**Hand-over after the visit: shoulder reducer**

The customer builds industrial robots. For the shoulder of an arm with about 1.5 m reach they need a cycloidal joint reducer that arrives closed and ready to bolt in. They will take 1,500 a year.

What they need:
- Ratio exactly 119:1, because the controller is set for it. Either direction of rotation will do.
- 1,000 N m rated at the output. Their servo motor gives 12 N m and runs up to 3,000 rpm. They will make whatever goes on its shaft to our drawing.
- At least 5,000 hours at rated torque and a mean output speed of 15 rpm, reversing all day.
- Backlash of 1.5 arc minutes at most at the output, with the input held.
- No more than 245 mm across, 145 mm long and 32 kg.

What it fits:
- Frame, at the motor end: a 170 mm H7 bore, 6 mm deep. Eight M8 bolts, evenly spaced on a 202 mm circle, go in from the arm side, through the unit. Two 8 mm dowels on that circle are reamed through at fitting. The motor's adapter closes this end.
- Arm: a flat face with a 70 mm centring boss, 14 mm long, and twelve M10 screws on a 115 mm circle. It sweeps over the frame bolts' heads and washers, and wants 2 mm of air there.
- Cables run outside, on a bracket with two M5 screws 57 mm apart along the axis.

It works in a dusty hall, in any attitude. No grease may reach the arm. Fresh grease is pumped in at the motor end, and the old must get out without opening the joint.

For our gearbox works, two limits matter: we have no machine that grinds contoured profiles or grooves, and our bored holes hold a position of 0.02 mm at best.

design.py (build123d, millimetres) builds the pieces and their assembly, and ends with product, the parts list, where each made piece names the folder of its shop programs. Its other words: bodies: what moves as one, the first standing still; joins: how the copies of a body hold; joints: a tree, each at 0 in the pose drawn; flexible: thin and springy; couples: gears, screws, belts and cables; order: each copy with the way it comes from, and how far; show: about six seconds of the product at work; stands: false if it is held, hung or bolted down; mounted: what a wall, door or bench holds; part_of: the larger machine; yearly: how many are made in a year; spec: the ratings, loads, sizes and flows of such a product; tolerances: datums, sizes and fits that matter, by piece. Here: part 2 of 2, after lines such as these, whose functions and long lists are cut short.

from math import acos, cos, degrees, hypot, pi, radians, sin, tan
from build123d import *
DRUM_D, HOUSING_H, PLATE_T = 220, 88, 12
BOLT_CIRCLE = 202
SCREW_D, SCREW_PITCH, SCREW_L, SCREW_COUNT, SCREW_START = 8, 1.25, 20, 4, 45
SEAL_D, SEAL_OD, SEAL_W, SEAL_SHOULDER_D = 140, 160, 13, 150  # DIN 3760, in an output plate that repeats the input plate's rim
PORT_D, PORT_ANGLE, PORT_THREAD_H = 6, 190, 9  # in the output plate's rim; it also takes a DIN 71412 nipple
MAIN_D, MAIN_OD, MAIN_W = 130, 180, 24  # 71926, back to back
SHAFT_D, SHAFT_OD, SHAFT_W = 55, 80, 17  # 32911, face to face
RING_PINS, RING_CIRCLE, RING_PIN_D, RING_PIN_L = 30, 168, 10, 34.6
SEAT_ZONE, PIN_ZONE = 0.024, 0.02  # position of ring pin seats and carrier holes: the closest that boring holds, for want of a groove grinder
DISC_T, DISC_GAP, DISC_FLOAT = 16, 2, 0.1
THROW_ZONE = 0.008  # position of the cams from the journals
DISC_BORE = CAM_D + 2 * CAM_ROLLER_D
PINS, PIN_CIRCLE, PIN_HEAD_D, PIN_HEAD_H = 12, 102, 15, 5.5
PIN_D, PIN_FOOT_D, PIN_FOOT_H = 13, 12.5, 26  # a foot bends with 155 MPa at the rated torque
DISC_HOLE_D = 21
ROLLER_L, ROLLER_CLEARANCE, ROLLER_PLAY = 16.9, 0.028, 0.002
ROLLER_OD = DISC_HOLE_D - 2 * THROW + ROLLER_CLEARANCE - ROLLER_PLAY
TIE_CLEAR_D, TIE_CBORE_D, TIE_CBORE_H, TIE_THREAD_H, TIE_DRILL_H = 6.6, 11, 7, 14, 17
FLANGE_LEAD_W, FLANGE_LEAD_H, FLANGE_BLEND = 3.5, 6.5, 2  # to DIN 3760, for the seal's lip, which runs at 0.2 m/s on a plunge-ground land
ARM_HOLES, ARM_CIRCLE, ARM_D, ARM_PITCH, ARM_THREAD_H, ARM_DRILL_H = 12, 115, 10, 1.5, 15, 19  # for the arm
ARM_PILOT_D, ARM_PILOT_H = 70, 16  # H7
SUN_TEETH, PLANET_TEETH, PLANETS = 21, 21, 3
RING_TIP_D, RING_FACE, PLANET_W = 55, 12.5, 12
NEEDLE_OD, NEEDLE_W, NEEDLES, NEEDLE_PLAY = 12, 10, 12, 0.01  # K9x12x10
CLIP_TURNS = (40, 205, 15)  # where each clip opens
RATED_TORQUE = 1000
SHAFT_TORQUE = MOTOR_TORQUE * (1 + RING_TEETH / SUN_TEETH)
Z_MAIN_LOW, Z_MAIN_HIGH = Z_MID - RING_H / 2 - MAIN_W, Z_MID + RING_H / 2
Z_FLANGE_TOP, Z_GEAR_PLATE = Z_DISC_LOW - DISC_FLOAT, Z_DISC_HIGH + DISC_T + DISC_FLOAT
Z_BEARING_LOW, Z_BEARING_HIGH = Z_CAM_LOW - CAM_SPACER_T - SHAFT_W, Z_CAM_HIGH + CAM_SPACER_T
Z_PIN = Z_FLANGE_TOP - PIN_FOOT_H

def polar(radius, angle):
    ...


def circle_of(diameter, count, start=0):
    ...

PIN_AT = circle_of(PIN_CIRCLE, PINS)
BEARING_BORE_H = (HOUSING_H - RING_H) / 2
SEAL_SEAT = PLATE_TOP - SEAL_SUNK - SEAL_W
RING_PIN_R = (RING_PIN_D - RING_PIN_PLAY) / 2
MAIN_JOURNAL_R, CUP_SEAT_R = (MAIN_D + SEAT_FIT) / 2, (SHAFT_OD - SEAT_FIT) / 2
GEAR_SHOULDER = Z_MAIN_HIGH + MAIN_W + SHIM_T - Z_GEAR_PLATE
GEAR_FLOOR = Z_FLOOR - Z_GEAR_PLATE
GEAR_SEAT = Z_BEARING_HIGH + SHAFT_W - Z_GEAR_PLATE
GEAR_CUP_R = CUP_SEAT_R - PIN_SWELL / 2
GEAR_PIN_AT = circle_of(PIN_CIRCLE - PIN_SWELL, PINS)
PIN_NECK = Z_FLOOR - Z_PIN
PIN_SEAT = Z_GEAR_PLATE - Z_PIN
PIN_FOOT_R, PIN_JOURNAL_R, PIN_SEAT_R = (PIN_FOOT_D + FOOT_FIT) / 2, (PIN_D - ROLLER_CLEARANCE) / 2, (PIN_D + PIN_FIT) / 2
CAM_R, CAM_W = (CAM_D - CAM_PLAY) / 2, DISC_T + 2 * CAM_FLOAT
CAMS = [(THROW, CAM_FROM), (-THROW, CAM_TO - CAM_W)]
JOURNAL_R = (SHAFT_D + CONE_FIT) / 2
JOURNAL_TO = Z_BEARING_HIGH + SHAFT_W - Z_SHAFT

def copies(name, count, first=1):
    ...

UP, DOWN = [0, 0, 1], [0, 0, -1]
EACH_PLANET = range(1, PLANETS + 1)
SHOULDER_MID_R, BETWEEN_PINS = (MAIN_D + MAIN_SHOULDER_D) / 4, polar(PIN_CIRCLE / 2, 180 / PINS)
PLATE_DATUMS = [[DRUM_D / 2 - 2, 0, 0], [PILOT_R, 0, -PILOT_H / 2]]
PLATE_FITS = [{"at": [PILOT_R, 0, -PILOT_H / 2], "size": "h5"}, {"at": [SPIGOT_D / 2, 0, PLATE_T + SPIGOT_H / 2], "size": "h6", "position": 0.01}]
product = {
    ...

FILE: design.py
    # The unit is built upside down, on a fixture that bears the pins' heads and backs the eccentric shaft while its last cone is pressed on.
    # The housing is warmed to 60 C, so that the main bearings' outer rings slide in.
    # The shaft bearings' cups are pressed into the carrier halves as soon as the pins are in; here each goes in with its cone
    "order": [
        {"put": ["Ring gear plate-1"]},
        {"put": copies("Carrier pin", PINS), "from": UP, "travel": 110},
        {"put": ["Preload shim-1"], "from": DOWN, "travel": 90},
        {"put": ["Main bearing inner-2", "Main bearing outer-2"], "from": DOWN, "travel": 90},
        {"group": "housing", "steps": [
            {"put": ["Pin housing-1"]},
            {"put": ["Dowel-1", "O-ring-1"], "from": DOWN, "travel": 15},
            {"put": ["Dowel-2", "O-ring-2"], "from": UP, "travel": 15},
        ]},
        {"put": ["@housing"], "from": DOWN, "travel": 100},
        {"put": copies("Ring pin", RING_PINS), "from": DOWN, "travel": 70},
        {"group": "shaft", "steps": [
            {"put": ["Eccentric shaft-1"]},
            {"put": copies("Planet stud", PLANETS), "from": UP, "travel": 20},
            {"put": ["Cam roller set-2"], "from": UP, "travel": 65},
            {"put": ["Cycloid disc-2"], "from": UP, "travel": 65},
            {"put": ["Cam spacer-2"], "from": UP, "travel": 50},
            {"put": ["Shaft bearing inner-2", "Shaft bearing outer-2"], "from": UP, "travel": 45},
        ]},
        {"put": ["@shaft"], "from": DOWN, "travel": 115},
        {"put": copies("Pin roller", PINS, PINS + 1), "from": DOWN, "travel": 70},
        {"put": ["Disc spacer-1"], "from": DOWN, "travel": 55},
        {"put": ["Cam roller set-1"], "from": DOWN, "travel": 50},
        {"put": ["Cycloid disc-1"], "from": DOWN, "travel": 50},
        {"put": copies("Pin roller", PINS), "from": DOWN, "travel": 50},
        {"put": ["Cam spacer-1"], "from": DOWN, "travel": 35},
        {"put": ["Shaft bearing inner-1", "Shaft bearing outer-1"], "from": DOWN, "travel": 35},
        {"group": "flange", "steps": [
            {"put": ["Output flange-1"]},
            {"put": ["Main bearing inner-1", "Main bearing outer-1"], "from": UP, "travel": 30},
        ]},
        {"put": ["@flange"], "from": DOWN, "travel": 40},
        {"put": copies("Carrier screw", PINS), "from": DOWN, "travel": 45},
        {"group": "output cover", "steps": [
            {"put": ["Output plate-1"]},
            {"put": ["Lip seal-1"], "from": DOWN, "travel": 20},
            {"put": ["Grease plug-1"], "from": [*polar(1, PORT_ANGLE), 0], "travel": 10},
        ]},
        {"put": ["@output cover"], "from": DOWN, "travel": 30},
        {"put": copies("Plate screw", SCREW_COUNT, SCREW_COUNT + 1), "from": DOWN, "travel": 35},
        {"put": ["Input plate-1"], "from": UP, "travel": 25},
        {"put": copies("Plate screw", SCREW_COUNT), "from": UP, "travel": 35},
        {"put": copies("Needle cage", PLANETS), "from": UP, "travel": 20},
        {"put": copies("Planet", PLANETS), "from": UP, "travel": 20},
        {"put": copies("Thrust washer", PLANETS), "from": UP, "travel": 10},
        *[{"put": [f"Retaining clip-{k}"], "path": [[*polar(-7, turn), 0], [0, 0, 10]]} for k, turn in zip(EACH_PLANET, CLIP_TURNS)],
        {"put": ["Label-1"], "from": UP, "travel": 5},
    ],
    "show": [
        {"move": {"eccentric": 360}, "seconds": 2, "steady": True},
        {"move": {"eccentric": 2700}, "seconds": 2.5},
        {"move": {"eccentric": 0}, "seconds": 2.5},
    ],
    "tolerances": {
        "Input plate": {"datums": PLATE_DATUMS, "features": PLATE_FITS},
        "Output plate": {"datums": PLATE_DATUMS, "features": [*PLATE_FITS, {"at": [SEAL_OD / 2, 0, SEAL_SEAT + SEAL_W / 2], "size": "H8"}]},
        "Pin housing": {"features": [
            *[{"at": [MAIN_OD / 2, 0, z], "size": "JS5", "position": 0.012} for z in (BEARING_BORE_H / 2, HOUSING_H - BEARING_BORE_H / 2)],
            *[{"at": [x, y, HOUSING_H / 2], "size": "H6", "position": SEAT_ZONE} for x, y in circle_of(RING_CIRCLE + RING_PIN_D, RING_PINS)],
        ]},
        "Output flange": {"datums": [[SHOULDER_MID_R, 0, Z_MAIN_LOW], [MAIN_JOURNAL_R, 0, Z_MAIN_LOW + MAIN_W / 2]], "features": [
            {"at": [*BETWEEN_PINS, Z_FLANGE_TOP], "place": 0.01},
            {"at": [ARM_PILOT_D / 2, 0, ARM_PILOT_H / 2], "size": "H7"},
            {"at": [SEAL_D / 2, 0, (FLANGE_LEAD_H + Z_MAIN_LOW) / 2], "size": "h8", "ra": 0.4},
            {"at": [MAIN_JOURNAL_R, 0, Z_MAIN_LOW + MAIN_W / 2], "size": "js5"},
            {"at": [CUP_SEAT_R, 0, Z_BEARING_LOW + SHAFT_W / 2], "size": "JS6", "position": 0.01},
            *[{"at": [x, y, Z_PIN + PIN_FOOT_H / 2], "d": PIN_FOOT_D, "size": "H6", "position": PIN_ZONE} for x, y in PIN_AT],
            *[{"at": [x + (TIE_CLEAR_D + PIN_FOOT_D) / 4, y, Z_PIN], "place": 0.02} for x, y in PIN_AT],
        ]},
        "Ring gear plate": {"datums": [[SHOULDER_MID_R, 0, GEAR_SHOULDER], [MAIN_JOURNAL_R, 0, MAIN_W / 2]], "features": [
            {"at": [*BETWEEN_PINS, 0], "place": 0.01},
            {"at": [MAIN_JOURNAL_R, 0, MAIN_W / 2], "size": "js5"},
            {"at": [GEAR_CUP_R, 0, GEAR_SEAT - SHAFT_W / 2], "size": "JS6", "position": 0.01},
            {"at": [*BETWEEN_PINS, GEAR_FLOOR], "place": 0.02},
            *[{"at": [x, y, GEAR_FLOOR / 2], "d": PIN_D, "size": "H6", "position": PIN_ZONE} for x, y in GEAR_PIN_AT],
        ]},
        "Carrier pin": {"datums": [[(PIN_D + PIN_HEAD_D) / 4 + 0.2, 0, PIN_NECK], [PIN_SEAT_R, 0, (PIN_SEAT + PIN_NECK) / 2]], "features": [
            {"at": [(TIE_CLEAR_D + PIN_FOOT_D) / 4, 0, 0], "place": 0.01},
            {"at": [PIN_FOOT_R, 0, PIN_FOOT_H / 2], "size": "js5"},
            {"at": [PIN_JOURNAL_R, 0, (PIN_FOOT_H + PIN_SEAT) / 2], "size": "h5", "ra": 0.2},
            {"at": [PIN_SEAT_R, 0, (PIN_SEAT + PIN_NECK) / 2], "size": "h5"},
        ]},
        "Ring pin": {"features": [{"at": [RING_PIN_R, 0, RING_PIN_L / 2], "size": "js5", "ra": 0.2}]},
        "Pin roller": {"features": [
            {"at": [PIN_D / 2, 0, ROLLER_L / 2], "size": "H5", "ra": 0.2},
            {"at": [ROLLER_OD / 2, 0, ROLLER_L / 2], "size": [0, 0.03], "ra": 0.2},  # the classes span the bands of hole, pin and bore
        ]},
        "Cycloid disc": {"features": [
            {"at": [DISC_BORE / 2, 0, DISC_T / 2], "size": "JS5", "ra": 0.2},
            *[{"at": [x, y, DISC_T / 2], "d": DISC_HOLE_D, "size": "H6", "position": 0.008, "ra": 0.2} for x, y in PIN_AT],
        ]},
        "Eccentric shaft": {"features": [
            *[{"at": [x, CAM_R, z + CAM_W / 2], "size": "js5", "position": THROW_ZONE, "ra": 0.2} for x, z in CAMS],
            *[{"at": [JOURNAL_R, 0, z], "size": "js5"} for z in (SHAFT_W / 2, JOURNAL_TO - SHAFT_W / 2)],
        ]},
        "Planet": {"features": [{"at": [NEEDLE_OD / 2, 0, PLANET_W / 2], "size": "H6", "ra": 0.2}]},
    },
    "spec": {
        "size": [DRUM_D, DRUM_D, None],
        "grams": 26000,
        "mates": [["Input plate-1", f"PCD {BOLT_CIRCLE}"], ["Output flange-1", f"PCD {ARM_CIRCLE}"]],
        "loads": [{"joint": "output", "newton_metres": RATED_TORQUE}],
        # The motor drives the planets by its pinion; its torque is stated at the eccentric shaft
        "work": [{"drive": "eccentric", "by": "motor", "out": "output", "travel": 360 / RING_PINS, "newtons": RATED_TORQUE * 1000, "rated": SHAFT_TORQUE * 1000}],
    },
}
